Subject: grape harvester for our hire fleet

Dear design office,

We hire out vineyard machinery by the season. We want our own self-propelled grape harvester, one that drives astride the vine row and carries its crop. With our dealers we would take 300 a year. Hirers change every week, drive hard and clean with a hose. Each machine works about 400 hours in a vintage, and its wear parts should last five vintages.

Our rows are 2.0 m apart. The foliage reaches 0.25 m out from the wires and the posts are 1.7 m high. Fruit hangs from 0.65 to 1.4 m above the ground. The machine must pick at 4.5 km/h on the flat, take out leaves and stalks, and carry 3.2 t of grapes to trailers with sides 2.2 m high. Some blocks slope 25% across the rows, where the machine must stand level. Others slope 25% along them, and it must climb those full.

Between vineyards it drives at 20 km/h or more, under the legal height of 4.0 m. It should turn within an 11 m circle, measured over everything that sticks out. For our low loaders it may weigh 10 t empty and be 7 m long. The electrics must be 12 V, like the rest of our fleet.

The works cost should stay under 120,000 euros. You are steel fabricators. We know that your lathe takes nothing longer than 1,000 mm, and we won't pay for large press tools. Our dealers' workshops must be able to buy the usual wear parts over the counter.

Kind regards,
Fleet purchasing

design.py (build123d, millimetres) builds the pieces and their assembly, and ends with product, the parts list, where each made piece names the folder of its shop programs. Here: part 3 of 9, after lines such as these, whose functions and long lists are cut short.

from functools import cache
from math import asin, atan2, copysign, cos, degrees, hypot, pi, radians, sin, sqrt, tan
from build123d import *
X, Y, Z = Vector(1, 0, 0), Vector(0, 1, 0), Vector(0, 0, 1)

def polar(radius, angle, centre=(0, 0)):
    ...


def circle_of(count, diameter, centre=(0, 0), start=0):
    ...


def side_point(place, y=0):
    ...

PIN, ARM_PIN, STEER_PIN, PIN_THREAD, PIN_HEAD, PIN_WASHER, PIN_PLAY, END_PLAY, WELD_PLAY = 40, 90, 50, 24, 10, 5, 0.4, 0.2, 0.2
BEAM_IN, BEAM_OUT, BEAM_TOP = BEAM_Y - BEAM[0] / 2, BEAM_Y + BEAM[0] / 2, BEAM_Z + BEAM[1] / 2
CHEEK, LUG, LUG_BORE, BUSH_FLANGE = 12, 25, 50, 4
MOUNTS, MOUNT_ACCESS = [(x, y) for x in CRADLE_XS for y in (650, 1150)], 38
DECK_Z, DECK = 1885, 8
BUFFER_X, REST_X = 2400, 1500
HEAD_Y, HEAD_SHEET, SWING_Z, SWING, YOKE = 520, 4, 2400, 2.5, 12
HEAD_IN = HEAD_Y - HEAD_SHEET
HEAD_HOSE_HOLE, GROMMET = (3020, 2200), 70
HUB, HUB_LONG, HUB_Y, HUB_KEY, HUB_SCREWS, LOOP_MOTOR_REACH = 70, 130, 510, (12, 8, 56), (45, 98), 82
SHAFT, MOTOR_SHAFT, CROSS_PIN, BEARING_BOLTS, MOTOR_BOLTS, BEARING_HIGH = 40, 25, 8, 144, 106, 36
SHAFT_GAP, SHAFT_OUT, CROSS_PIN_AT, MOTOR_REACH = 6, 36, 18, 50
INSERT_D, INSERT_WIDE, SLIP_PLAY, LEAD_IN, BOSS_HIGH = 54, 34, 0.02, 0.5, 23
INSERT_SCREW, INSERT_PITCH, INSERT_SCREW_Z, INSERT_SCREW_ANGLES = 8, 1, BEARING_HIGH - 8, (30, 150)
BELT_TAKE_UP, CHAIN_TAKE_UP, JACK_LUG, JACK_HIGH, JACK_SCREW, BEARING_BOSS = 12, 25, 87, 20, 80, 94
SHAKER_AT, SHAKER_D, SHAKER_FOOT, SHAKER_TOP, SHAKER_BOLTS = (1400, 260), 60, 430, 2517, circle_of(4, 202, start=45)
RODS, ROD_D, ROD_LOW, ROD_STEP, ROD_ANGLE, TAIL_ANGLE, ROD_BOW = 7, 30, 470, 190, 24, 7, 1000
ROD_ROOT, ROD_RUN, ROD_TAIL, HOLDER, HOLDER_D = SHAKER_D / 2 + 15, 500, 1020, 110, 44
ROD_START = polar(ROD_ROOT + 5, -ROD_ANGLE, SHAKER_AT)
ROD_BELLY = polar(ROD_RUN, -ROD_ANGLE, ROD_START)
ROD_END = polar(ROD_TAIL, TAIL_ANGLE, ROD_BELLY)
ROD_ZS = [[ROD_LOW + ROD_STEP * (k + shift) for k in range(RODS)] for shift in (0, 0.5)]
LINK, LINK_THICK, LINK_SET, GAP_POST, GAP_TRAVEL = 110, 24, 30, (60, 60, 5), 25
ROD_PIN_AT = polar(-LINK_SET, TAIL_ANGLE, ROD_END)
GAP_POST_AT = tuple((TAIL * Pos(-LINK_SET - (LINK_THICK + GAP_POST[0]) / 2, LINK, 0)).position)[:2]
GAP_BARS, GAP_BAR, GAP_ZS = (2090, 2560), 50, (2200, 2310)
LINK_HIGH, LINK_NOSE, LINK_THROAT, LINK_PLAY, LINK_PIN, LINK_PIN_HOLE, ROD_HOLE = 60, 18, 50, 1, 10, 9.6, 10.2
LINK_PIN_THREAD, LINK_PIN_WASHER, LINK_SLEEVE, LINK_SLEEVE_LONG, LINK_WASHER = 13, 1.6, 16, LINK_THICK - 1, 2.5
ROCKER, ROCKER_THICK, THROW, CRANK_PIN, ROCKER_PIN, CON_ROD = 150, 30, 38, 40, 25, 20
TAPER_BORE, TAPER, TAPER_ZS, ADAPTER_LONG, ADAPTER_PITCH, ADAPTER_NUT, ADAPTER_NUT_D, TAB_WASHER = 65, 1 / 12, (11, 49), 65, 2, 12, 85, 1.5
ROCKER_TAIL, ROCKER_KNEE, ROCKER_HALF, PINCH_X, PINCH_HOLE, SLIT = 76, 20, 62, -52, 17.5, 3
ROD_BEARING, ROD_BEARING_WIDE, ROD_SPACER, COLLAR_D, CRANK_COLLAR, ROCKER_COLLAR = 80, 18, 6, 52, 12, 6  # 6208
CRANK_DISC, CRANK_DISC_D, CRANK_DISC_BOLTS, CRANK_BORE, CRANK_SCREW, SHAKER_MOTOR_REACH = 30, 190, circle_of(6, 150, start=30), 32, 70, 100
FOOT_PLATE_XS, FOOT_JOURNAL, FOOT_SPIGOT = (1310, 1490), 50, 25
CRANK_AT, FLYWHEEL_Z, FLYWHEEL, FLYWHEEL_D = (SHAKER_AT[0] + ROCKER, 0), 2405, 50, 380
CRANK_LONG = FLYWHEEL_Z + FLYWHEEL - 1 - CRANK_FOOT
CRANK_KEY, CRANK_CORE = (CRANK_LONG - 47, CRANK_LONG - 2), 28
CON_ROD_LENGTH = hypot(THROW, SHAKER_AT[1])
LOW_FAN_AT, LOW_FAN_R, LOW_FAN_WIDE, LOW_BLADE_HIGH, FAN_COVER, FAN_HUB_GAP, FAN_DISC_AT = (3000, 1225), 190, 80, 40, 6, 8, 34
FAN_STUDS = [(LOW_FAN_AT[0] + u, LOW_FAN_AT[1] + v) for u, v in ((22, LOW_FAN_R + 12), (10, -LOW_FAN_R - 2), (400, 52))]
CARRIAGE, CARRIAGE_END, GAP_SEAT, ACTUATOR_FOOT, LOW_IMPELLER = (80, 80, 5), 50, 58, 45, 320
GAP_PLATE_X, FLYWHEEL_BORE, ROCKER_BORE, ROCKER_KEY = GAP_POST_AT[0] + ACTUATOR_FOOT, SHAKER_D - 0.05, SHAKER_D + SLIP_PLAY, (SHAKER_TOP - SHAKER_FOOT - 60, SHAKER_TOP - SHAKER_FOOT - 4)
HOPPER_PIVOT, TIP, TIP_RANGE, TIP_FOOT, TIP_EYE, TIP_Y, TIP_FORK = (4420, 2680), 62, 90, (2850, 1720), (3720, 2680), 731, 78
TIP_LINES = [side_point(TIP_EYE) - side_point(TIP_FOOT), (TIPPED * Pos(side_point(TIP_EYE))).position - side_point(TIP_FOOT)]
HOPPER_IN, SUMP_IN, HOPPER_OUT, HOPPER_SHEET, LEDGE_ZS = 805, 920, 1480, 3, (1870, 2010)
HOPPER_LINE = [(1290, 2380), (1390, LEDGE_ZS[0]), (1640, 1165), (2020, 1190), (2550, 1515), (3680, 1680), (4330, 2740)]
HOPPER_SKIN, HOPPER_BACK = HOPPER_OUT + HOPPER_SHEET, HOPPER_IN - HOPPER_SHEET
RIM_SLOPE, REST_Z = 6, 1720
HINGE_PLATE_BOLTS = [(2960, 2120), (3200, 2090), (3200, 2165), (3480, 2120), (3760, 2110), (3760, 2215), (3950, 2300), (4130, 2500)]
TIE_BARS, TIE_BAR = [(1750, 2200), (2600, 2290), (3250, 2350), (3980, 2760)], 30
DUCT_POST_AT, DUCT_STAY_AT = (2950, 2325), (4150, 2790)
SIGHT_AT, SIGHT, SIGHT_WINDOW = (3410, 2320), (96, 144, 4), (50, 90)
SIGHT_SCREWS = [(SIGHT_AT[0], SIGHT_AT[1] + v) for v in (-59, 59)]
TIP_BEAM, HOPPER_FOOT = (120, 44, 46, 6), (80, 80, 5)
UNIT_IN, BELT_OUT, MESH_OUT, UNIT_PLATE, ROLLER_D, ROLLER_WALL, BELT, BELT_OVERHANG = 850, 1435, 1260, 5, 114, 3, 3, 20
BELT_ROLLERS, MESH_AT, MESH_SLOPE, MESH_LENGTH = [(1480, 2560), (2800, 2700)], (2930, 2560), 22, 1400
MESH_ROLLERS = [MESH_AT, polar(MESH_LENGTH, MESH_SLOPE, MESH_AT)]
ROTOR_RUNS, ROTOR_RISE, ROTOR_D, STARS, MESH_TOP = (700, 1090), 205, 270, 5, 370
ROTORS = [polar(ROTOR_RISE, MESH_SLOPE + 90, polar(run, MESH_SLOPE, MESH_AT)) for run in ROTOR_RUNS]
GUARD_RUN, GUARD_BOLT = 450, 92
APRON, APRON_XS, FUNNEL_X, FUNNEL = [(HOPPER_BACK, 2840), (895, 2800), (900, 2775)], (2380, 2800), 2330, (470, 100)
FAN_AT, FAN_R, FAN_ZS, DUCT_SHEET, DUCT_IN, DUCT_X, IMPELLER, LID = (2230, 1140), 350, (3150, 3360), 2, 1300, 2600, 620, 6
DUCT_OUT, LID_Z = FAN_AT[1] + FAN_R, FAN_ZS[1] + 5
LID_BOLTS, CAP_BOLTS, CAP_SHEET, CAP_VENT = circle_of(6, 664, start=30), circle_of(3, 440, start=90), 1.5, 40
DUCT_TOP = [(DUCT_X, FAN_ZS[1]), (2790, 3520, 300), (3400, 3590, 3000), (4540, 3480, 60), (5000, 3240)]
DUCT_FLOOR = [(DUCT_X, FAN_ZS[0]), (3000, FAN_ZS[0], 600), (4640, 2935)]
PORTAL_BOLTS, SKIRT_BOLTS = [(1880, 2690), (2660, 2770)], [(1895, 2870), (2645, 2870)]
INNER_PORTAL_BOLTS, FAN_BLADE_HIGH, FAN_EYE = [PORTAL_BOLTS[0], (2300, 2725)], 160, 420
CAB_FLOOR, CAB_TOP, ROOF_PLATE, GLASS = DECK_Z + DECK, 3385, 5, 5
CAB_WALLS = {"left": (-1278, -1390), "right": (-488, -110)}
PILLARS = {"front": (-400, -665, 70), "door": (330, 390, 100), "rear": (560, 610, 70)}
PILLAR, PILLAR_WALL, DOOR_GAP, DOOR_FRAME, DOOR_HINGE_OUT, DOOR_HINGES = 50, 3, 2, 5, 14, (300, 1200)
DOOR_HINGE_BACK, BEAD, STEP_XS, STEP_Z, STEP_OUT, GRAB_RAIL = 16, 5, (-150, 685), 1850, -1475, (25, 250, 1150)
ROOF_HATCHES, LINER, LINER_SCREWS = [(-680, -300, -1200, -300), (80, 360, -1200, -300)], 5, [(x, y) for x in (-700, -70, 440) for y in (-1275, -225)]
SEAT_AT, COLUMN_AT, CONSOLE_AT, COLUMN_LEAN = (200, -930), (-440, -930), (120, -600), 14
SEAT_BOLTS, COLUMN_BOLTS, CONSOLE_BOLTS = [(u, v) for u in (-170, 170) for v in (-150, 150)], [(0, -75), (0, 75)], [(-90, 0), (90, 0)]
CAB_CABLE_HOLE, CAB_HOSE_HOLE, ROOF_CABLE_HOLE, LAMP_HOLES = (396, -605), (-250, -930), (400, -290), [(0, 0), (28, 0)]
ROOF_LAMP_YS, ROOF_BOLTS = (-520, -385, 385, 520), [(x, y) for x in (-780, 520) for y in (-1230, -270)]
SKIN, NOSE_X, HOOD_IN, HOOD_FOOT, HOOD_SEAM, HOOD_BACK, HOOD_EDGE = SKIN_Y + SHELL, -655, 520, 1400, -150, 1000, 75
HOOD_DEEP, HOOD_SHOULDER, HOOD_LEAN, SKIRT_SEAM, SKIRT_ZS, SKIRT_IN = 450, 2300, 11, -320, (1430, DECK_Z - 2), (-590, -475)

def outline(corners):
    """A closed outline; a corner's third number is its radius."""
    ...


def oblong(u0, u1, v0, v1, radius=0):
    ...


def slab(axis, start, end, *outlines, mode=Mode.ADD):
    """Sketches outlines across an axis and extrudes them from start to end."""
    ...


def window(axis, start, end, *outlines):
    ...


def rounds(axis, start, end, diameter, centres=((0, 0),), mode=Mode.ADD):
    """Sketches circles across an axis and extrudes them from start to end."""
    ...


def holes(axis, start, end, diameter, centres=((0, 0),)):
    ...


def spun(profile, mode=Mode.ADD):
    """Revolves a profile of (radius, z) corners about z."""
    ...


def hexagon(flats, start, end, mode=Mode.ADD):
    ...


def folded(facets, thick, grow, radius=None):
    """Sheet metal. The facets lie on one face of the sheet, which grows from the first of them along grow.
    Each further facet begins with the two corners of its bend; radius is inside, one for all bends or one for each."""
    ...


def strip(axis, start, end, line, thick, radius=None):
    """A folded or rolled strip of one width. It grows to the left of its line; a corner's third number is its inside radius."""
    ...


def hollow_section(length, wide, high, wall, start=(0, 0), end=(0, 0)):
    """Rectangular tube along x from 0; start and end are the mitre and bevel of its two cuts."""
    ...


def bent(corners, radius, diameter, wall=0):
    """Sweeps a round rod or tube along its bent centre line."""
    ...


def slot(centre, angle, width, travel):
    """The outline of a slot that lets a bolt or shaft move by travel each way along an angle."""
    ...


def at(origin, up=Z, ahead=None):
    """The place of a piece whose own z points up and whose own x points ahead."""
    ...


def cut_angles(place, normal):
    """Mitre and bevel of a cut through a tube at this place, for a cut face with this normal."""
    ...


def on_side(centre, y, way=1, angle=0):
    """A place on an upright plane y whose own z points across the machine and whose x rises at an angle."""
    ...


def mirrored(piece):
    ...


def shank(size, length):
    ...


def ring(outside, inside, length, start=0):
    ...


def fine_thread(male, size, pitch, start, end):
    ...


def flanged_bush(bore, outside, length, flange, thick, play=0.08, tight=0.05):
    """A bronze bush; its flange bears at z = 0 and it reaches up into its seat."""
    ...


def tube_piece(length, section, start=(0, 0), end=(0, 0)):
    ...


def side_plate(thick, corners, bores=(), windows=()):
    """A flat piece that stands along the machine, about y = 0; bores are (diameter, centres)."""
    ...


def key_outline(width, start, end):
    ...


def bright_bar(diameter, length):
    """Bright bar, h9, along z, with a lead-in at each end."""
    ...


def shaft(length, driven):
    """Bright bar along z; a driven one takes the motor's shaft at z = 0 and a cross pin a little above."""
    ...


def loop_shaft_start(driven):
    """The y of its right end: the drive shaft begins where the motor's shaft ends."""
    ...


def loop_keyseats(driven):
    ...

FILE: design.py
def loop_shaft(driven):
    with BuildPart() as part:
        bright_bar(SHAFT, loop_shaft_start(driven) + loop_shaft_start(False))
        window("X", SHAFT / 2 - HUB_KEY[1] / 2, SHAFT, *(key_outline(HUB_KEY[0], *seat) for seat in loop_keyseats(driven)))
    return part.part


def make_drive_shaft():
    return loop_shaft(True)


def make_idler_shaft():
    return loop_shaft(False)


def lozenge(span, waist, end):
    return [(-span / 2 - end, -end * 0.6, end * 0.8), (0, -waist * 1.1, waist * 0.9), (span / 2 + end, -end * 0.6, end * 0.8), (span / 2 + end, end * 0.6, end * 0.8), (0, waist * 1.1, waist * 0.9), (-span / 2 - end, end * 0.6, end * 0.8)]


def make_bearing_housing():
    with BuildPart() as part:
        slab("Z", 0, 14, lozenge(BEARING_BOLTS, 50, 16))
        rounds("Z", 14, BOSS_HIGH, BEARING_BOSS)
        holes("Z", 0, BOSS_HIGH, INSERT_D + 0.1)
        holes("Z", 0, 14, 11, circle_of(2, BEARING_BOLTS))
    return part.part


def insert_screw_places(radius):
    """On the axes of an insert's two set screws; own z points outward and own x along the shaft."""
    return [Rot(0, 0, angle) * at((radius, 0, INSERT_SCREW_Z), X, Z) for angle in INSERT_SCREW_ANGLES]


def insert_threads():
    return [fine_thread(False, INSERT_SCREW, INSERT_PITCH, mouth.position, end.position) for mouth, end in zip(insert_screw_places(INSERT_D / 2), insert_screw_places(SHAFT / 2))]


def make_bearing_ring():
    """The SB208's inner ring: a slip fit on h9 bar, tapped for two set screws."""
    r, bore, low = INSERT_D / 2, (SHAFT + SLIP_PLAY) / 2, BEARING_HIGH - INSERT_WIDE
    screws = insert_screw_places(r)
    with BuildPart() as part:
        spun([(bore + 1, low), (r, low), (r, BEARING_HIGH), (bore + 1, BEARING_HIGH), (bore, BEARING_HIGH - 1), (bore, low + 1)])
        with Locations(*screws):
            Hole(INSERT_SCREW / 2, r / 2)
    return part.part


def roller_bearing_housing(boss):
    with BuildPart() as part:
        slab("Z", 0, 20, oblong(-88, 88, -88, 88, 16))
        rounds("Z", 20, 48, boss)
        holes("Z", 0, 48, 78.1)
        holes("Z", 0, 20, 17.5, SHAKER_BOLTS)
    return part.part


def make_shaker_bearing_housing():
    return roller_bearing_housing(135)


def make_adapter_bearing_housing():
    return roller_bearing_housing(145)


def taper_seat(tight=0):
    """The 22213K's bore, from its wide end up."""
    return [((TAPER_BORE + tight + (TAPER_ZS[1] - z) * TAPER) / 2, z) for z in TAPER_ZS]


def make_adapter_bearing_ring():
    with BuildPart() as part:
        spun([*taper_seat(), (39, TAPER_ZS[1]), (39, TAPER_ZS[0])])
    return part.part


def make_adapter_sleeve():
    """H2313, as tightened: its nut draws it into the ring's taper, so that its slit closes until it grips the bar."""
    bore, top = SHAKER_D / 2, TAPER_ZS[0] + ADAPTER_LONG
    with BuildPart() as part:
        spun([(bore + 0.5, TAPER_ZS[0]), *taper_seat(0.03), (TAPER_BORE / 2, TAPER_ZS[1] + 1), (TAPER_BORE / 2, top - 1), (TAPER_BORE / 2 - 1, top), (bore, top), (bore, TAPER_ZS[0] + 0.5)])
        window("Z", TAPER_ZS[0], top, oblong(0, TAPER_BORE, -SLIT / 2, SLIT / 2))
    return part.part


def make_adapter_nut():
    """KM13 on its tab washer MB13, which bears at z = 0."""
    r, top = ADAPTER_NUT_D / 2, TAB_WASHER + ADAPTER_NUT
    with BuildPart() as part:
        spun([(TAPER_BORE / 2, 0), (r - 3, 0), (r - 3, TAB_WASHER), (r, TAB_WASHER + 2), (r, top), (TAPER_BORE / 2, top)])
        with BuildSketch(Plane.XY.offset(TAB_WASHER + 0.5)):
            with PolarLocations(r, 4):
                Rectangle(6, 7)
        extrude(amount=ADAPTER_NUT, mode=Mode.SUBTRACT)
    return part.part


def hydraulic_motor(length, hole=11, shaft=MOTOR_SHAFT, spigot=4):
    """A motor's housing; its two-bolt flange bears at z = 0 and its body lies toward +z."""
    with BuildPart() as part:
        slab("Z", 0, 14, lozenge(MOTOR_BOLTS, 48, 13))
        rounds("Z", -spigot, 0, 82.5)
        spun([(0, 14), (36, 14), (36, 40), (41, 45), (41, length - 4), (37, length), (0, length)])
        slab("Z", 45, 95, oblong(-28, 28, -50, 50, 5))
        holes("Z", -spigot, 60, shaft + 0.1)
        holes("Z", 0, 14, hole, circle_of(2, MOTOR_BOLTS))
    return part.part


def motor_shaft(reach, pin_at):
    with BuildPart() as part:
        rounds("Z", -reach, 59, MOTOR_SHAFT - 0.04)
        holes("X", -MOTOR_SHAFT, MOTOR_SHAFT, CROSS_PIN, [(0, -pin_at)])
    return part.part


def keyed_motor_shaft(diameter, reach, wide, high, long):
    """A motor's shaft with its key, on the +x side."""
    with BuildPart() as part:
        rounds("Z", -reach, 59, diameter - 0.02)
        slab("X", 0, (diameter + high) / 2, key_outline(wide - 0.02, 2 - reach, 2 - reach + long))
    return part.part


# ---------------------------------------------------------------- shaker
def make_shaker_shaft():
    with BuildPart() as part:
        bright_bar(SHAKER_D, SHAKER_TOP - SHAKER_FOOT)
        window("X", SHAKER_D / 2 - 5.5, SHAKER_D, key_outline(18, *ROCKER_KEY))
        holes("Z", 0, 40, FOOT_SPIGOT)
    return part.part


def make_foot_journal():
    """Pressed up into the shaker shaft's end."""
    r, spigot = SHAFT / 2, FOOT_SPIGOT / 2 + 0.02
    with BuildPart() as part:
        spun([(0, -FOOT_JOURNAL), (r - 1, -FOOT_JOURNAL), (r, 1 - FOOT_JOURNAL), (r, 0), (spigot, 0), (spigot, 29), (spigot - 1, 30), (0, 30)])
    return part.part


def make_shaker_plate():
    with BuildPart() as part:
        slab("X", SHAKER_D / 2, ROD_ROOT, oblong(-35, 35, SHAKER_FOOT, ROD_ZS[1][-1] + 45, 8))
    return part.part


def make_rod_holder():
    r, bore = HOLDER_D / 2, ROD_D / 2 + 0.2
    with BuildPart() as part:
        spun([(bore, 0), (r, 0), (r, HOLDER - 20), (r - 3, HOLDER), (bore + 2, HOLDER), (bore, HOLDER - 8)])
        holes("X", 0, r, 10, [(0, 60)])
    return part.part


def bow_line():
    return [(*ROD_START, 0), (*ROD_BELLY, 0), (*ROD_END, 0)]


def make_bow_rod():
    with BuildPart() as part:
        bent(bow_line(), ROD_BOW, ROD_D)
        holes("Z", -ROD_D, ROD_D, ROD_HOLE, [ROD_PIN_AT])
    return part.part


def make_rod_link():
    """The flexible link: a fork at the origin in which the rod's tail turns on an upright pin, and a foot that is bolted to the post through a steel sleeve."""
    half, jaw = LINK_HIGH / 2, (ROD_D + LINK_PLAY) / 2
    with BuildPart() as part:
        slab("Z", -LINK_THICK / 2, LINK_THICK / 2, oblong(-LINK_NOSE, LINK + 22, -half, half, 6))
        window("Z", -LINK_THICK, LINK_THICK, oblong(-2 * LINK_NOSE, LINK_THROAT, -jaw, jaw, 12))
        holes("Y", -half, half, LINK_PIN_HOLE)
        holes("Z", -LINK_THICK, LINK_THICK, LINK_SLEEVE, [(LINK, 0)])
    return part.part


def make_link_pin():
    """A shoulder screw: its nut locks against the shoulder and leaves the fork free."""
    with BuildPart() as part:
        rounds("Z", 0, 7, 16)
        rounds("Z", -LINK_HIGH, 0, LINK_PIN)
        shank(8, LINK_HIGH + LINK_PIN_THREAD)
        hexagon(5, 3, 7, Mode.SUBTRACT)
    return part.part


def gap_post(zs):
    """An upright that carries one bank's links, with own x up from its foot and own z toward the links."""
    with BuildPart() as part:
        hollow_section(GAP_BARS[0] - CARRIAGE_END - 8 - SHAKER_FOOT, *GAP_POST)
        holes("Z", 0, GAP_POST[1], 10, [(z - SHAKER_FOOT, 0) for z in zs])
    return part.part


def make_left_gap_post():
    return gap_post(ROD_ZS[0])


def make_right_gap_post():
    return gap_post(ROD_ZS[1])


def make_gap_carriage():
    """A square tube that slides on both bars, from its foot upward."""
    foot = GAP_BARS[0] - CARRIAGE_END
    with BuildPart() as part:
        hollow_section(GAP_BARS[1] + CARRIAGE_END - foot, *CARRIAGE)
        holes("Z", -CARRIAGE[1], CARRIAGE[1], GAP_SEAT, [(z - foot, 0) for z in GAP_BARS])
        for end, bore in ((-CARRIAGE[1], 13.5), (CARRIAGE[1], 30)):
            holes("Z", 0, end, bore, [(z - foot, 0) for z in GAP_ZS])
    return part.part


def make_carriage_foot():
    with BuildPart() as part:
        slab("Z", 0, 8, oblong(-48, 48, -48, 48, 8))
        holes("Z", 0, 8, 20)
    return part.part


def make_gap_bush():
    return flanged_bush(GAP_BAR, GAP_SEAT, CARRIAGE[1], 68, 4, play=0.15)


def make_gap_bar():
    with BuildPart() as part:
        rounds("Z", -HEAD_Y, HEAD_Y, GAP_BAR)
        holes("Z", -HEAD_Y, 50 - HEAD_Y, 20)
        holes("Z", HEAD_Y - 50, HEAD_Y, 20)
    return part.part


def make_gap_plate():
    with BuildPart() as part:
        slab("X", 0, 6, oblong(-HEAD_IN, HEAD_IN, GAP_ZS[0] - 70, GAP_ZS[1] + 70))
        holes("X", 0, 6, 11, [(y, z) for y in (-70, 70) for z in GAP_ZS])
        window("X", 0, 6, *(oblong(s * 190, s * 450, GAP_ZS[0] - 20, GAP_ZS[1] + 20, 30) for s in (-1, 1)))
    return part.part


def make_gap_actuator():
    """An electric actuator along z about its middle; its foot bears at x = ACTUATOR_FOOT."""
    with BuildPart() as part:
        slab("Z", -110, 110, oblong(-38, ACTUATOR_FOOT, -36, 36, 8))
        rounds("Z", -110, 40, 64, [(-66, 0)])
        rounds("Z", 110, 170, 46)
        holes("Z", -20, 170, 30.2)
        holes("X", ACTUATOR_FOOT - 20, ACTUATOR_FOOT, 10, [(0, -70), (0, 70)])
    return part.part


def make_gap_actuator_rod():
    tip = GAP_POST_AT[1] - CARRIAGE[1] / 2
    with BuildPart() as part:
        rounds("Z", GAP_TRAVEL - 19, tip, 30)
        holes("Z", tip - 30, tip, 12)
    return part.part


def rocker_plate(stock=0):
    """The rocker's outline and bores, with stock on the pinch bolt's two seats."""
    flank, tip, nose = ROCKER_HALF + stock, ROCKER + 32, 28
    knee = ROCKER_KNEE - stock * (tip - ROCKER_KNEE) / (ROCKER_HALF - nose)
    half = [(-ROCKER_TAIL, ROCKER_HALF - 6, 0), (6 + stock - ROCKER_TAIL, flank, 0), (knee, flank, 0), (tip, nose, nose)]
    with BuildPart() as part:
        slab("Z", 0, ROCKER_THICK, [*((x, -y, r) for x, y, r in half), *half[::-1]])
        holes("Z", 0, ROCKER_THICK, ROCKER_BORE)
        holes("Z", 0, ROCKER_THICK, ROCKER_PIN, [(ROCKER, 0)])
    return part.part


def make_rocker():
    """Keyed, and clamped dry on its shaft: an M16 bolt of class 10.9, at 270 N m, draws the slit hub shut."""
    bore = ROCKER_BORE / 2
    with BuildPart() as part:
        add(rocker_plate())
        spun([(0, 0), (bore + LEAD_IN, 0), (bore, LEAD_IN), (0, LEAD_IN)], Mode.SUBTRACT)
        window("Z", 0, ROCKER_THICK, oblong(0, SHAKER_D / 2 + 5.8, -9, 9))
        holes("Y", -ROCKER_HALF, ROCKER_HALF, PINCH_HOLE, [(PINCH_X, ROCKER_THICK / 2)])
        window("Z", 0, ROCKER_THICK, oblong(-ROCKER_TAIL, 0, -SLIT / 2, SLIT / 2))
    return part.part


def make_crankshaft():
    """Runs in its own two roller bearings, so that the motor, keyed into its bore, only gives torque."""
    r, bore = SHAKER_D / 2, CRANK_BORE / 2 + 0.01
    with BuildPart() as part:
        spun([(bore + 1, 0), (r - 1, 0), (r, 1), (r, CRANK_LONG - 1), (r - 1, CRANK_LONG), (CRANK_CORE / 2 + 1, CRANK_LONG), (CRANK_CORE / 2, CRANK_LONG - 1), (CRANK_CORE / 2, SHAKER_MOTOR_REACH - 4), (bore, SHAKER_MOTOR_REACH - 6), (bore, 1)])
        window("Z", 0, CRANK_LONG, oblong(-CRANK_BORE / 2 - 4.3, 0, -5, 5))
        window("X", r - 5.5, SHAKER_D, key_outline(18, *CRANK_KEY))
        holes("X", 0, r, 10, [(0, CRANK_SCREW)])
    return part.part

def make_flywheel():
    with BuildPart() as part:
        rounds("Z", 0, FLYWHEEL, FLYWHEEL_D)
        holes("Z", 0, FLYWHEEL, FLYWHEEL_BORE)
        window("Z", 0, FLYWHEEL, oblong(0, SHAKER_D / 2 + 5.8, -9, 9))
        holes("Z", 0, FLYWHEEL, 12, CRANK_DISC_BOLTS)
    return part.part


def make_crank_disc():
    with BuildPart() as part:
        rounds("Z", 0, CRANK_DISC, CRANK_DISC_D)
        holes("Z", 0, CRANK_DISC, CRANK_PIN - 0.05, [(THROW, 0)])
        holes("Z", 0, CRANK_DISC, 13.5, CRANK_DISC_BOLTS)
    return part.part


def rod_pin(seat, collar, journal):
    """Pressed in up to its collar at z = 0. A bolt in its end holds the bearings on the journal."""
    r, top = CRANK_PIN / 2, collar + journal - END_PLAY
    with BuildPart() as part:
        spun([(0, -29), (seat / 2 - 1, -29), (seat / 2, -28), (seat / 2, 0), (COLLAR_D / 2, 0), (COLLAR_D / 2, collar), (r, collar), (r, top - 1), (r - 1, top), (0, top)])
        holes("Z", top - 28, top, 12)
    return part.part


def make_crank_pin():
    return rod_pin(CRANK_PIN, CRANK_COLLAR, 2 * ROD_BEARING_WIDE + ROD_SPACER)


def make_rocker_pin():
    return rod_pin(ROCKER_PIN + 0.04, ROCKER_COLLAR, ROD_BEARING_WIDE)


def make_con_rod():
    """Its two sealed ball bearings begin at z = 0."""
    eye, low = ROD_BEARING / 2 + 12, (ROD_BEARING_WIDE - CON_ROD) / 2
    half = [(-eye, eye, eye - 1), (42, eye, 42), (85, 20, 30), (CON_ROD_LENGTH - 85, 20, 30), (CON_ROD_LENGTH - 42, eye, 42), (CON_ROD_LENGTH + eye, eye, eye - 1)]
    with BuildPart() as part:
        slab("Z", low, low + CON_ROD, [*((x, -y, r) for x, y, r in half), *half[::-1]])
        holes("Z", low, low + CON_ROD, ROD_BEARING - 0.02, [(0, 0), (CON_ROD_LENGTH, 0)])
    return part.part


def ball_race(play):
    wide = ROD_BEARING_WIDE
    return [(28 + play, 0), (28 + play, 4 - play), (33 + play, 4 - play), (33 + play, wide - 4 + play), (28 + play, wide - 4 + play), (28 + play, wide)]


def make_rod_bearing():
    with BuildPart() as part:
        spun([*ball_race(0.05), (ROD_BEARING / 2, ROD_BEARING_WIDE), (ROD_BEARING / 2, 0)])
    return part.part


def make_rod_bearing_ring():
    with BuildPart() as part:
        spun([*ball_race(0), (CRANK_PIN / 2 - 0.01, ROD_BEARING_WIDE), (CRANK_PIN / 2 - 0.01, 0)])
    return part.part


# ---------------------------------------------------------------- fans
def make_low_fan_scroll():
    (x, z), r = LOW_FAN_AT, LOW_FAN_R
    with BuildPart() as part:
        strip("Y", -LOW_FAN_WIDE / 2, LOW_FAN_WIDE / 2, [(x + 520, z + 40), (x + r - 10, z + 40, 6), (x + r - 10, z + r, 130), (x - r, z + r, r - 5), (x - r, z - r + 10, r - 15), (x + 520, z - r + 10)][::-1], 2)
    return part.part


def make_low_fan_cover():
    (x, z), r = LOW_FAN_AT, LOW_FAN_R + 10
    corners = [(x + 520, z - r + 10), (x + 520, z + 50), (x + r - 10, z + 50), (x + r - 10, z + r, 140), (x - r, z + r, r - 5), (x - r, z - r + 10, r - 15)]
    with BuildPart() as part:
        slab("Y", -FAN_COVER / 2, FAN_COVER / 2, corners)
        rounds("Y", -FAN_COVER / 2, FAN_COVER / 2, 60, FAN_STUDS)
        holes("Y", -FAN_COVER, FAN_COVER, 83, [LOW_FAN_AT])
        holes("Y", -FAN_COVER, FAN_COVER, 10, circle_of(2, MOTOR_BOLTS, LOW_FAN_AT))
        holes("Y", -FAN_COVER, FAN_COVER, 9, FAN_STUDS)
    return part.part


def make_fan_stud():
    with BuildPart() as part:
        slab("Z", 0, LOW_FAN_WIDE, oblong(-10, 10, -10, 10))
        holes("Z", LOW_FAN_WIDE - 22, LOW_FAN_WIDE, 8)
    return part.part


def fan_disc(diameter):
    return ring(diameter, 50.4, 4)


def make_low_fan_disc():
    return fan_disc(LOW_IMPELLER)


def fan_blade(diameter, high, sweep=0.07):
    with BuildPart() as part:
        strip("Z", 0, high, [(0.14 * diameter, 0), (0.36 * diameter, 0, 12), (0.47 * diameter, -sweep * diameter)], 3)
    return part.part


def make_low_fan_blade():
    return fan_blade(LOW_IMPELLER, LOW_BLADE_HIGH)


def make_fan_hub():
    r, bore = 25, MOTOR_SHAFT / 2
    with BuildPart() as part:
        spun([(bore + 0.5, 0), (r - 1, 0), (r, 1), (r, 39), (r - 1, 40), (bore + 0.5, 40), (bore, 39.5), (bore, 0.5)])
        holes("X", -r, r, CROSS_PIN, [(0, SHAFT_GAP + CROSS_PIN_AT - FAN_HUB_GAP)])
    return part.part


# ---------------------------------------------------------------- hoppers
def hopper_at(a, b, z):
    """Where the hopper's line from corner a to corner b passes a height."""
    (x0, z0), (x1, z1) = HOPPER_LINE[a], HOPPER_LINE[b]
    return x0 + (x1 - x0) * (z - z0) / (z1 - z0), z


def wall_bolts():
    return [*TIE_BARS, DUCT_POST_AT, DUCT_STAY_AT]


def sight_outline(wide, high):
    x, z = SIGHT_AT
    return oblong(x - wide / 2, x + wide / 2, z - high / 2, z + high / 2, 20)


def make_sight_glass():
    """Smoked; it shows when the hopper is full."""
    return side_plate(SIGHT[2], sight_outline(*SIGHT[:2]), [(6.6, SIGHT_SCREWS)])


def make_hopper_wall():
    splash = [(4140, 2870, 20), (3080, polar(1800, RIM_SLOPE, HOPPER_LINE[0])[1])]
    return side_plate(HOPPER_SHEET, [*HOPPER_LINE, *splash], [(11, [*HINGE_PLATE_BOLTS, *wall_bolts()]), (6.6, SIGHT_SCREWS)], [sight_outline(*SIGHT_WINDOW)])


def make_right_inner_wall():
    (low, high), half = LEDGE_ZS, (HOPPER_FOOT[0] + WELD_PLAY) / 2
    upper = [side_point(p, HOPPER_IN) for p in (hopper_at(0, 1, high), hopper_at(5, 6, high), HOPPER_LINE[6], (4140, 2870), (3400, 2870), (3080, 2570), HOPPER_LINE[0])]
    sump = [side_point(p, SUMP_IN) for p in (hopper_at(5, 6, low), *HOPPER_LINE[1:6])]
    with BuildPart() as part:
        folded([upper, [upper[0], upper[1], sump[0], sump[1]], sump], HOPPER_SHEET, -Y)
        holes("Y", HOPPER_BACK, HOPPER_IN, 11, TIE_BARS)
        holes("Y", HOPPER_BACK, HOPPER_IN, 170, [TIP_EYE])
        window("Y", SUMP_IN - HOPPER_SHEET, SUMP_IN, oblong(REST_X - half, REST_X + half, REST_Z - WELD_PLAY / 2, REST_Z + HOPPER_FOOT[1] + WELD_PLAY / 2, 2 * HOPPER_FOOT[2]))
    return part.part


def make_left_inner_wall():
    return mirrored(make_right_inner_wall())


def make_right_hopper_floor():
    rungs = [(side_point(p, SUMP_IN), side_point(p, HOPPER_OUT)) for p in HOPPER_LINE[1:6]]
    top, step = HOPPER_LINE[0], hopper_at(0, 1, LEDGE_ZS[1])
    front = [*rungs[0], side_point(top, HOPPER_OUT), side_point(top, HOPPER_IN), side_point(step, HOPPER_IN)]
    with BuildPart() as part:
        folded([front, *([*a, *b[::-1]] for a, b in zip(rungs, rungs[1:]))], HOPPER_SHEET, -X)
    return part.part


def make_left_hopper_floor():
    return mirrored(make_right_hopper_floor())


def make_hopper_back():
    """The rear wall, with x up its slope and z across the machine."""
    low, high, lip = (hypot(x - HOPPER_LINE[5][0], z - HOPPER_LINE[5][1]) for x, z in (*(hopper_at(5, 6, z) for z in LEDGE_ZS), HOPPER_LINE[6]))
    return side_plate(HOPPER_SHEET, [(0, SUMP_IN), (low, SUMP_IN), (high, HOPPER_IN), (lip, HOPPER_IN), (lip, HOPPER_OUT), (0, HOPPER_OUT)])


def hopper_back_place():
    way = (side_point(HOPPER_LINE[6]) - side_point(HOPPER_LINE[5])).normalized()
    return at(side_point(HOPPER_LINE[5]) + Y.cross(way) * HOPPER_SHEET / 2, Y, way)


def wall_rib(length, line):
    with BuildPart() as part:
        strip("Y", -length / 2, length / 2, line, 2)
    return part.part


def make_rim_rail():
    return wall_rib(2620, [(0, 0), (11, -22), (11, -135), (0, -195)])


def make_wall_rib():
    return wall_rib(1500, [(0, 0), (9, -28), (0, -56)])


def make_outer_hinge_plate():
    x, z = HOPPER_PIVOT
    corners = [(2900, 2040, 10), (3980, 2060, 20), (4120, 2280), (4300, 2330, 30), (x + 75, z - 15, 50), (x + 20, z + 85, 50), (4230, 2680), (3830, 2270), (3500, 2255), (3480, 2210), (2900, 2205, 10)]
    return side_plate(CHEEK, corners, [(PIN + PIN_PLAY, [HOPPER_PIVOT]), (11, HINGE_PLATE_BOLTS)])


def make_inner_hinge_plate():
    x, z = HOPPER_PIVOT
    corners = [(3450, 2500, 20), (4130, 2520), (x - 30, z - 80), (x + 75, z - 30, 50), (x + 40, z + 70, 50), (4140, 2865), (3450, 2865, 20)]
    return side_plate(CHEEK, corners, [(PIN + PIN_PLAY, [HOPPER_PIVOT, TIP_EYE]), (36, TIE_BARS[3:])], [oblong(4040, 4200, 2600, 2720, 30)])


def make_tipping_cheek():
    x, z = TIP_EYE
    return side_plate(CHEEK, [(x - 50, z - 48, 42), (x + 50, z - 48, 42), (x + 85, z + 180, 10), (x - 85, z + 180, 10)], [(PIN + PIN_PLAY, [TIP_EYE])])


def make_tipping_stub():
    return tube_piece(HOPPER_BACK - CHEEK - TIP_Y + TIP_FORK / 2, (120, 80, 6))


def make_tipping_boss():
    return ring(90, PIN + PIN_PLAY, HOPPER_BACK - CHEEK - TIP_Y - TIP_FORK / 2)


def make_tipping_beam():
    """A channel from the inner hinge plate across to the outer wall, which takes the cylinder's offset moment. It is open toward the rear and below."""
    (wide, web, legs, thick), half = TIP_BEAM, (HOPPER_OUT - HOPPER_BACK) / 2
    push = degrees(atan2(TIP_LINES[0].Z, TIP_LINES[0].X))
    with BuildPart() as part:
        strip("Y", -half, half, [polar(v, push + 90, polar(u * wide / 2, push, TIP_EYE)) for u, v in ((1, -legs), (1, web), (-1, web), (-1, -legs))], thick)
    return part.part


def make_hopper_foot():
    """It runs through the hopper and is welded to both walls."""
    return tube_piece(HOPPER_OUT - BEAM_IN - 10, HOPPER_FOOT)


def make_tie_bar():
    length = HOPPER_OUT - HOPPER_IN
    with BuildPart() as part:
        rounds("Z", 0, length, TIE_BAR)
        holes("Z", 0, 28, 10)
        holes("Z", length - 28, length, 10)
    return part.part


# ---------------------------------------------------------------- cleaning belts and destemmers
def shaft_slot(centre, angle, travel=0):
    """The open slot through which a shaft is laid into its frame."""
    half, back = SHAFT / 2 + 3, polar(-SHAFT / 2 - 3 - travel, angle, centre)
    return [(*polar(half, angle + 90, back), half), (*polar(half, angle - 90, back), half), polar(half, angle - 90, polar(200, angle, centre)), polar(half, angle + 90, polar(200, angle, centre))]


def unit_side(corners, idler, slots, motors, bores):
    """A frame plate; the idler, the other shafts' slots and the motors are (centre, angle), with the bolts across that angle."""
    bolts = [p for span, seats in ((BEARING_BOLTS, slots), (MOTOR_BOLTS, motors)) for centre, angle in seats for p in circle_of(2, span, centre, angle + 90)]
    seats = [(83, [centre for centre, _ in motors])] if motors else []
    take_up = [slot(bolt, idler[1], 11, BELT_TAKE_UP) for bolt in circle_of(2, BEARING_BOLTS, idler[0], idler[1] + 90)]
    return side_plate(UNIT_PLATE, corners, [(11, bolts), *seats, *bores], [shaft_slot(*idler, BELT_TAKE_UP), *take_up, *(shaft_slot(*seat) for seat in slots)])


def belt_side(driven):
    """The driven one is the inner, which also carries the apron."""
    (x0, z0), (x1, z1) = BELT_ROLLERS
    legs = [p for x, z in TIE_BARS[:2] for p in ((x - 110, z + 290), (x - 40, z - 40, 25), (x + 40, z - 40, 25), (x + 110, z + 310))]
    (ya, za), (yb, zb), _ = APRON
    seat = za + (zb - za) * (UNIT_IN + UNIT_PLATE - ya) / (yb - ya)
    top = [(x1 + 50, seat, 20), (APRON_XS[0] - 10, seat), (APRON_XS[0] - 35, z0 + 210)] if driven else [(x1 + 50, z1 + 115, 20)]
    corners = [(x0 - 75, z0 - 100, 20), *legs, (x1 - 20, z1 - 100), (x1 + 50, z1 - 100, 15), *top, (x0 + 380, z0 + 165), (x0 + 130, z0 + 230, 80), (x0 - 75, z0 + 110, 40)]
    front = [(BELT_ROLLERS[0], 180)]
    return unit_side(corners, (BELT_ROLLERS[1], 0), front * (not driven), front * driven, [(TIE_BAR + WELD_PLAY, TIE_BARS[:2]), (11, INNER_PORTAL_BOLTS if driven else PORTAL_BOLTS)])


def make_apron():
    """Takes the crop from under the chute's lip over the belt's edge. It tips with the hopper and passes the lip."""
    with BuildPart() as part:
        strip("X", *APRON_XS, APRON, 2)
    return part.part


def make_funnel():
    """Stands over the belt and narrows the stream to the destemmer's width; own z points inward from the outer side."""
    (long, high), reach = FUNNEL, BELT_OUT - MESH_OUT + 30
    with BuildPart() as part:
        strip("Y", -high / 2, high / 2, [(0, 0), (long, reach), (long - 45, 0.7)], 3)
    return part.part


def funnel_place():
    (x0, z0), (x1, z1) = BELT_ROLLERS
    slope = degrees(atan2(z1 - z0, x1 - x0))
    return on_side(polar(ROLLER_D / 2 + BELT + 3 + FUNNEL[1] / 2, slope + 90, polar(FUNNEL_X - x0, slope, (x0, z0))), BELT_OUT - UNIT_PLATE, -1, slope)


def make_inner_belt_side():
    return belt_side(True)


def make_outer_belt_side():
    return belt_side(False)


def on_mesh(run, rise, *radius):
    return (*polar(rise, MESH_SLOPE + 90, polar(run, MESH_SLOPE, MESH_AT)), *radius)


def mesh_side(driven):
    (xa, za), (xb, zb) = TIE_BARS[2:]
    legs = [on_mesh(170, -100), (xa - 45, za - 40, 25), (xa + 45, za - 40, 25), on_mesh(420, -100), on_mesh(940, -100), (xb - 45, zb - 40, 25), (xb + 45, zb - 40, 25), on_mesh(1200, -100)]
    corners = [on_mesh(-30, -100, 15), *legs, on_mesh(MESH_LENGTH + 75, -100, 20), on_mesh(MESH_LENGTH + 75, 130), on_mesh(1280, MESH_TOP), on_mesh(500, MESH_TOP), on_mesh(90, 200), on_mesh(30, 95), on_mesh(-30, 95, 10)]
    seats = [(MESH_ROLLERS[1], MESH_SLOPE), *((rotor, MESH_SLOPE + 90) for rotor in ROTORS)]
    guard = [] if driven else [(8, [on_mesh(GUARD_RUN + run, rise) for run in (-230, 230) for rise in (-GUARD_BOLT + 20, GUARD_BOLT + 20)])]
    return unit_side(corners, (MESH_AT, MESH_SLOPE + 180), seats * (not driven), seats * driven, [(TIE_BAR + WELD_PLAY, TIE_BARS[2:]), *guard])


def make_inner_destemmer_side():
    return mesh_side(True)


def make_outer_destemmer_side():
    return mesh_side(False)


def make_destemmer_cover():
    half = (MESH_OUT - UNIT_IN) / 2 - UNIT_PLATE
    with BuildPart() as part:
        strip("Y", -half, half, [on_mesh(250, 255), on_mesh(502, MESH_TOP - 10), on_mesh(1275, MESH_TOP - 10), on_mesh(1400, 205)], 2)
    return part.part


def make_destemmer_guard():
    edge = GUARD_BOLT + 14
    with BuildPart() as part:
        strip("Y", -300, 300, [(-edge, 0), (-edge + 34, 0), (-edge + 52, 50), (edge - 52, 50), (edge - 34, 0), (edge, 0)], 2)
        holes("Z", 0, 2, 9, [(u, v) for u in (-GUARD_BOLT, GUARD_BOLT) for v in (-230, 230)])
    return part.part


def roller_length(outer):
    return outer - UNIT_IN - 2 * 45


def make_belt_roller():
    return ring(ROLLER_D, ROLLER_D - 2 * ROLLER_WALL, roller_length(BELT_OUT))


def make_mesh_roller():
    return ring(ROLLER_D, ROLLER_D - 2 * ROLLER_WALL, roller_length(MESH_OUT))


def make_roller_disc():
    return ring(ROLLER_D - 2 * ROLLER_WALL - 0.4, SHAFT + 0.4, 5)


def make_belt_drive_shaft():
    return shaft(BELT_OUT - UNIT_IN - SHAFT_GAP + SHAFT_OUT, True)


def make_belt_idler_shaft():
    return shaft(BELT_OUT - UNIT_IN + 2 * SHAFT_OUT, False)


def make_rotor_shaft():
    return shaft(MESH_OUT - UNIT_IN - SHAFT_GAP + SHAFT_OUT, True)


def make_mesh_idler_shaft():
    return shaft(MESH_OUT - UNIT_IN + 2 * SHAFT_OUT, False)


def make_finger_star():
    finger = [(42, -24, 0), (ROTOR_D / 2, -4.5, 8), (ROTOR_D / 2, 4.5, 8), (42, 24, 0)]
    with BuildPart() as part:
        slab("Z", -2.5, 2.5, [(*polar(r, 60 * k + a), tip) for k in range(6) for r, a, tip in finger])
        holes("Z", -3, 3, SHAFT + 0.4)
    return part.part


def endless_belt(span, width, mesh=0):
    """An endless belt on two rollers, along x from the first; mesh is the pitch of its openings."""
    r = ROLLER_D / 2
    with BuildPart() as part:
        slab("Y", -width / 2, width / 2, oblong(-r - BELT, span + r + BELT, -r - BELT, r + BELT, r + BELT))
        window("Y", -width / 2, width / 2, oblong(-r, span + r, -r, r, r))
        if mesh:
            window("Z", -2 * r, 2 * r, *(oblong(x, x + mesh - 25, y - 12, y + 12) for x in range(20, span - mesh, mesh) for y in range(-120, 121, 48)))
    return part.part


def make_cleaning_belt():
    return endless_belt((side_point(BELT_ROLLERS[1]) - side_point(BELT_ROLLERS[0])).length, roller_length(BELT_OUT) + 2 * BELT_OVERHANG)


def make_destemmer_mesh():
    return endless_belt(MESH_LENGTH, roller_length(MESH_OUT) + 2 * BELT_OVERHANG, 170)


# ---------------------------------------------------------------- upper fans and ducts
def make_fan_scroll():
    (x, y), r = FAN_AT, FAN_R - DUCT_SHEET
    line = [(x + 2, y + r), (x - r, y + r, r - 2), (x - r, y - r, r - 2), (x + r, y - r, r - 2), (x + r, DUCT_IN)]
    with BuildPart() as part:
        strip("Z", *FAN_ZS, line[::-1], DUCT_SHEET)
    return part.part


def fan_plate(low, thick, bores):
    (x, y), r = FAN_AT, FAN_R
    with BuildPart() as part:
        slab("Z", low, low + thick, [(DUCT_X, DUCT_OUT - DUCT_SHEET), (x - r, DUCT_OUT - DUCT_SHEET, r - 8), (x - r, y - r, r - 2), (x + r, y - r, r - 2), (x + r, DUCT_IN), (DUCT_X, DUCT_IN)])
        for diameter, centres in bores:
            holes("Z", low, low + thick, diameter, [(x + u, y + v) for u, v in centres])
    return part.part


def make_fan_floor():
    return fan_plate(FAN_ZS[0] - 3, 3, [(FAN_EYE, [(0, 0)])])


def make_fan_roof():
    return fan_plate(FAN_ZS[1], LID_Z - FAN_ZS[1], [(IMPELLER + 12, [(0, 0)]), (8, LID_BOLTS)])


def make_fan_lid():
    with BuildPart() as part:
        rounds("Z", 0, LID, 2 * FAN_R - 8)
        holes("Z", 0, LID, 83)
        holes("Z", 0, LID, 9, LID_BOLTS)
        holes("Z", 0, LID, 10, circle_of(2, MOTOR_BOLTS))
        holes("Z", 0, LID, 8, CAP_BOLTS)
    return part.part


def cap_line(skin):
    """The motor cap from its crown to its flange, inside or, with a skin, outside."""
    lean = skin * tan(radians(32))
    return [(0, 130 + skin), (150 + lean, 130 + skin, 20 + skin), (205 + lean, skin, 8 - skin), (235, skin)]


def make_fan_cap():
    with BuildPart() as part:
        spun([*cap_line(0), *cap_line(CAP_SHEET)[::-1]])
        holes("Z", 0, 2, 9, CAP_BOLTS)
        holes("Z", 125, 135, CAP_VENT, circle_of(6, 180))
    return part.part


def make_fan_disc():
    return fan_disc(IMPELLER)


def make_fan_blade():
    return fan_blade(IMPELLER, FAN_BLADE_HIGH, 0.03)


def make_fan_ring():
    """Ties the blades' free edges together."""
    return ring(IMPELLER, FAN_EYE, 4)


def make_outer_duct_side():
    return side_plate(DUCT_SHEET, [(FAN_AT[0] + 2, FAN_ZS[0] - 6), *((x, z - 6, *r) for x, z, *r in DUCT_FLOOR[1:]), *((x, z + 6, *r) for x, z, *r in DUCT_TOP[:1:-1]), (2700, 3520, 800), (2330, LID_Z + 2), (FAN_AT[0] + 2, LID_Z + 2)])


def make_inner_duct_side():
    start = FAN_AT[0] + FAN_R
    return side_plate(DUCT_SHEET, [(start, FAN_ZS[0] - 6), *((x, z - 6, *r) for x, z, *r in DUCT_FLOOR[1:]), *((x, z + 6, *r) for x, z, *r in DUCT_TOP[:0:-1]), (start, FAN_ZS[1])])


def duct_strip(line):
    half = (DUCT_OUT - DUCT_SHEET - DUCT_IN) / 2
    with BuildPart() as part:
        strip("Y", -half, half, line, DUCT_SHEET)
    return part.part


def make_duct_roof():
    return duct_strip([(DUCT_X + 1.3, FAN_ZS[1] + 1), *DUCT_TOP[1:]])


def make_duct_floor():
    return duct_strip(DUCT_FLOOR[::-1])


def make_duct_band():
    return side_plate(2, oblong(4525, 4555, 2950, 3478, 4))


def duct_under(x):
    """The height of the duct's underside behind its bend."""
    (x0, z0, _), (x1, z1) = DUCT_FLOOR[1:]
    return z0 + (z1 - z0) * max(x - x0, 0) / (x1 - x0) - DUCT_SHEET - 0.05


def make_duct_post():
    x, z = DUCT_POST_AT
    return side_plate(8, [(x - 30, z - 30, 15), (x + 30, z - 30, 15), (x + 5, duct_under(x)), (x - 55, duct_under(x))], [(10, [DUCT_POST_AT])])


def make_duct_stay():
    x, z = DUCT_STAY_AT
    return side_plate(8, [(x - 15, z - 30, 12), (x + 40, z - 5, 12), (x - 130, duct_under(x - 130)), (x - 190, duct_under(x - 190))], [(10, [DUCT_STAY_AT])])


def fan_portal(bolts, under, over, skirt):
    """Its arch ends under, and its top over, ahead of the rear bolt."""
    (xa, za), (xb, zb) = bolts
    top = FAN_ZS[0] - 3
    corners = [(xa - 35, za - 30, 15), (xa + 35, za - 30, 15), (xa + 50, 2930), (2060, top - 45, 40), (xb - under, top - 45, 40), (xb - 50, 2930), (xb - 35, zb - 30, 15), (xb + 35, zb - 30, 15), (xb + 20, 2960), (xb - over, top), (2020, top), (xa - 20, 2960)]
    return side_plate(8, corners, [(11, bolts), *skirt])


def make_fan_portal():
    return fan_portal(PORTAL_BOLTS, 190, 160, [(8, SKIRT_BOLTS)])


def make_inner_fan_portal():
    """Its rear leg stands ahead of the chute."""
    return fan_portal(INNER_PORTAL_BOLTS, 90, 20, [])


def make_fan_hood():
    top, low = FAN_ZS[0] - 3.8, 2900
    high = [Vector(u, v, top) for u, v in ((-225, -225), (225, -225), (225, 225), (-225, 225))]
    foot = [Vector(u, v, low) for u, v in ((-320, -275), (320, -275), (320, 275), (-320, 275))]
    with BuildPart() as part:
        folded([[high[0], foot[0], foot[3], high[3]], [high[0], foot[0], foot[1], high[1]], [high[3], foot[3], foot[2], high[2]]], 2, -X)
    return part.part


def make_fan_skirt():
    (xa, z), (xb, _) = SKIRT_BOLTS
    return side_plate(4, [(xa - 25, z + 25), (xa - 25, 2735), (xb + 25, 2820), (xb + 25, z + 25)], [(9, SKIRT_BOLTS)])


# ---------------------------------------------------------------- cab
def cab_wall(side):
    """The plane of the pillars' outer faces: x rearward, y up the wall, z toward the left."""
    low, high = CAB_WALLS[side]
    return Plane((0, low, CAB_FLOOR), X, X.cross(Vector(0, high - low, CAB_TOP - CAB_FLOOR)))


def wall_height(side):
    return hypot(CAB_WALLS[side][1] - CAB_WALLS[side][0], CAB_TOP - CAB_FLOOR)


def pillar_x(name, side, up):
    low, high, _ = PILLARS[name]
    return low + (high - low) * up / wall_height(side)


def pillar_place(name, side):
    wall, (low, high, _) = cab_wall(side), PILLARS[name]
    way = Vector(high - low, CAB_WALLS[side][1] - CAB_WALLS[side][0], CAB_TOP - CAB_FLOOR)
    inset = PILLAR / 2 / abs(wall.z_dir.Y) * (1 if side == "left" else -1)
    return at((low, wall.origin.Y + inset, CAB_FLOOR), wall.z_dir, way.normalized())


def pillar(name, side):
    cuts = cut_angles(pillar_place(name, side), Z)
    return tube_piece(hypot(wall_height(side), PILLARS[name][1] - PILLARS[name][0]), (PILLARS[name][2], PILLAR, PILLAR_WALL), cuts, cuts)


def make_cab_floor():
    left, right = -SKIN, SKIRT_IN[1]
    with BuildPart() as part:
        slab("Z", DECK_Z, CAB_FLOOR, [(640, left, 20), (640, right, 20), (NOSE_X - 5, right, 90), (NOSE_X - 5, left, 90)])
        holes("Z", DECK_Z, CAB_FLOOR, 17.5, [(x, -y) for x, y in MOUNTS])
        holes("Z", DECK_Z, CAB_FLOOR, 10, [(x + u, y + v) for (x, y), bolts in ((SEAT_AT, SEAT_BOLTS), (COLUMN_AT, COLUMN_BOLTS), (CONSOLE_AT, CONSOLE_BOLTS)) for u, v in bolts])
        holes("Z", DECK_Z, CAB_FLOOR, GROMMET, [CAB_CABLE_HOLE, CAB_HOSE_HOLE])
    return part.part


def make_roof_plate():
    left, right = CAB_WALLS["left"][1] - 8, CAB_WALLS["right"][1] + 8
    with BuildPart() as part:
        slab("Z", CAB_TOP, CAB_TOP + ROOF_PLATE, [(660, left, 30), (660, right, 30), (-1010, right, 200), (-1010, left, 200)])
        window("Z", CAB_TOP, CAB_TOP + ROOF_PLATE, oblong(-700, -120, -1250, -250, 80), oblong(-20, 440, -1250, -250, 80))
        holes("Z", CAB_TOP, CAB_TOP + ROOF_PLATE, 8, [*ROOF_BOLTS, *LINER_SCREWS])
    return part.part


def make_roof_liner():
    """Taken down from inside, it opens the way to the screws and plugs of the lamps, the wiper and the beacon."""
    with BuildPart() as part:
        slab("Z", CAB_TOP - LINER, CAB_TOP, oblong(-730, 470, -1295, -205, 30))
        holes("Z", CAB_TOP - LINER, CAB_TOP, 9, [*LINER_SCREWS, ROOF_CABLE_HOLE])
    return part.part


def make_cab_step():
    """Leads along the sill from the platform to the doorway, low enough for the door to swing over it."""
    with BuildPart() as part:
        strip("X", *STEP_XS, [(STEP_OUT, STEP_Z - 35), (STEP_OUT, STEP_Z), (-SKIN, STEP_Z), (-SKIN, CAB_FLOOR)], 5)
        holes("Z", STEP_Z, STEP_Z + 5, 24, [(x, y) for x in range(STEP_XS[0] + 55, STEP_XS[1], 80) for y in (-1345, -1420)])
    return part.part


def grab_rail_line():
    """Along z on a pillar's outer face, standing out along x."""
    _, low, high = GRAB_RAIL
    return [(0, 0, low), (85, 0, low), (85, 0, high), (0, 0, high)]


def make_grab_rail():
    with BuildPart() as part:
        bent(grab_rail_line(), 50, GRAB_RAIL[0], 2)
    return part.part


def grab_rail_place(name, back):
    wall = cab_wall("left")
    return at(wall.from_local_coords((pillar_x(name, "left", 0) + back, 0, 0)), Plane(pillar_place(name, "left")).x_dir, wall.z_dir)


def screen_section(z, left, right, back, front, corner, faces):
    middle = (left + right) / 2
    skins = [[(back, left + s), (front + 30 + s, left + 18 + s, corner - s), (front + s, middle, 1500), (front + 30 + s, right - 18 - s, corner - s), (back, right - s)] for s in faces]
    return Pos(0, 0, z) * outline([*skins[0], *skins[1][::-1]])
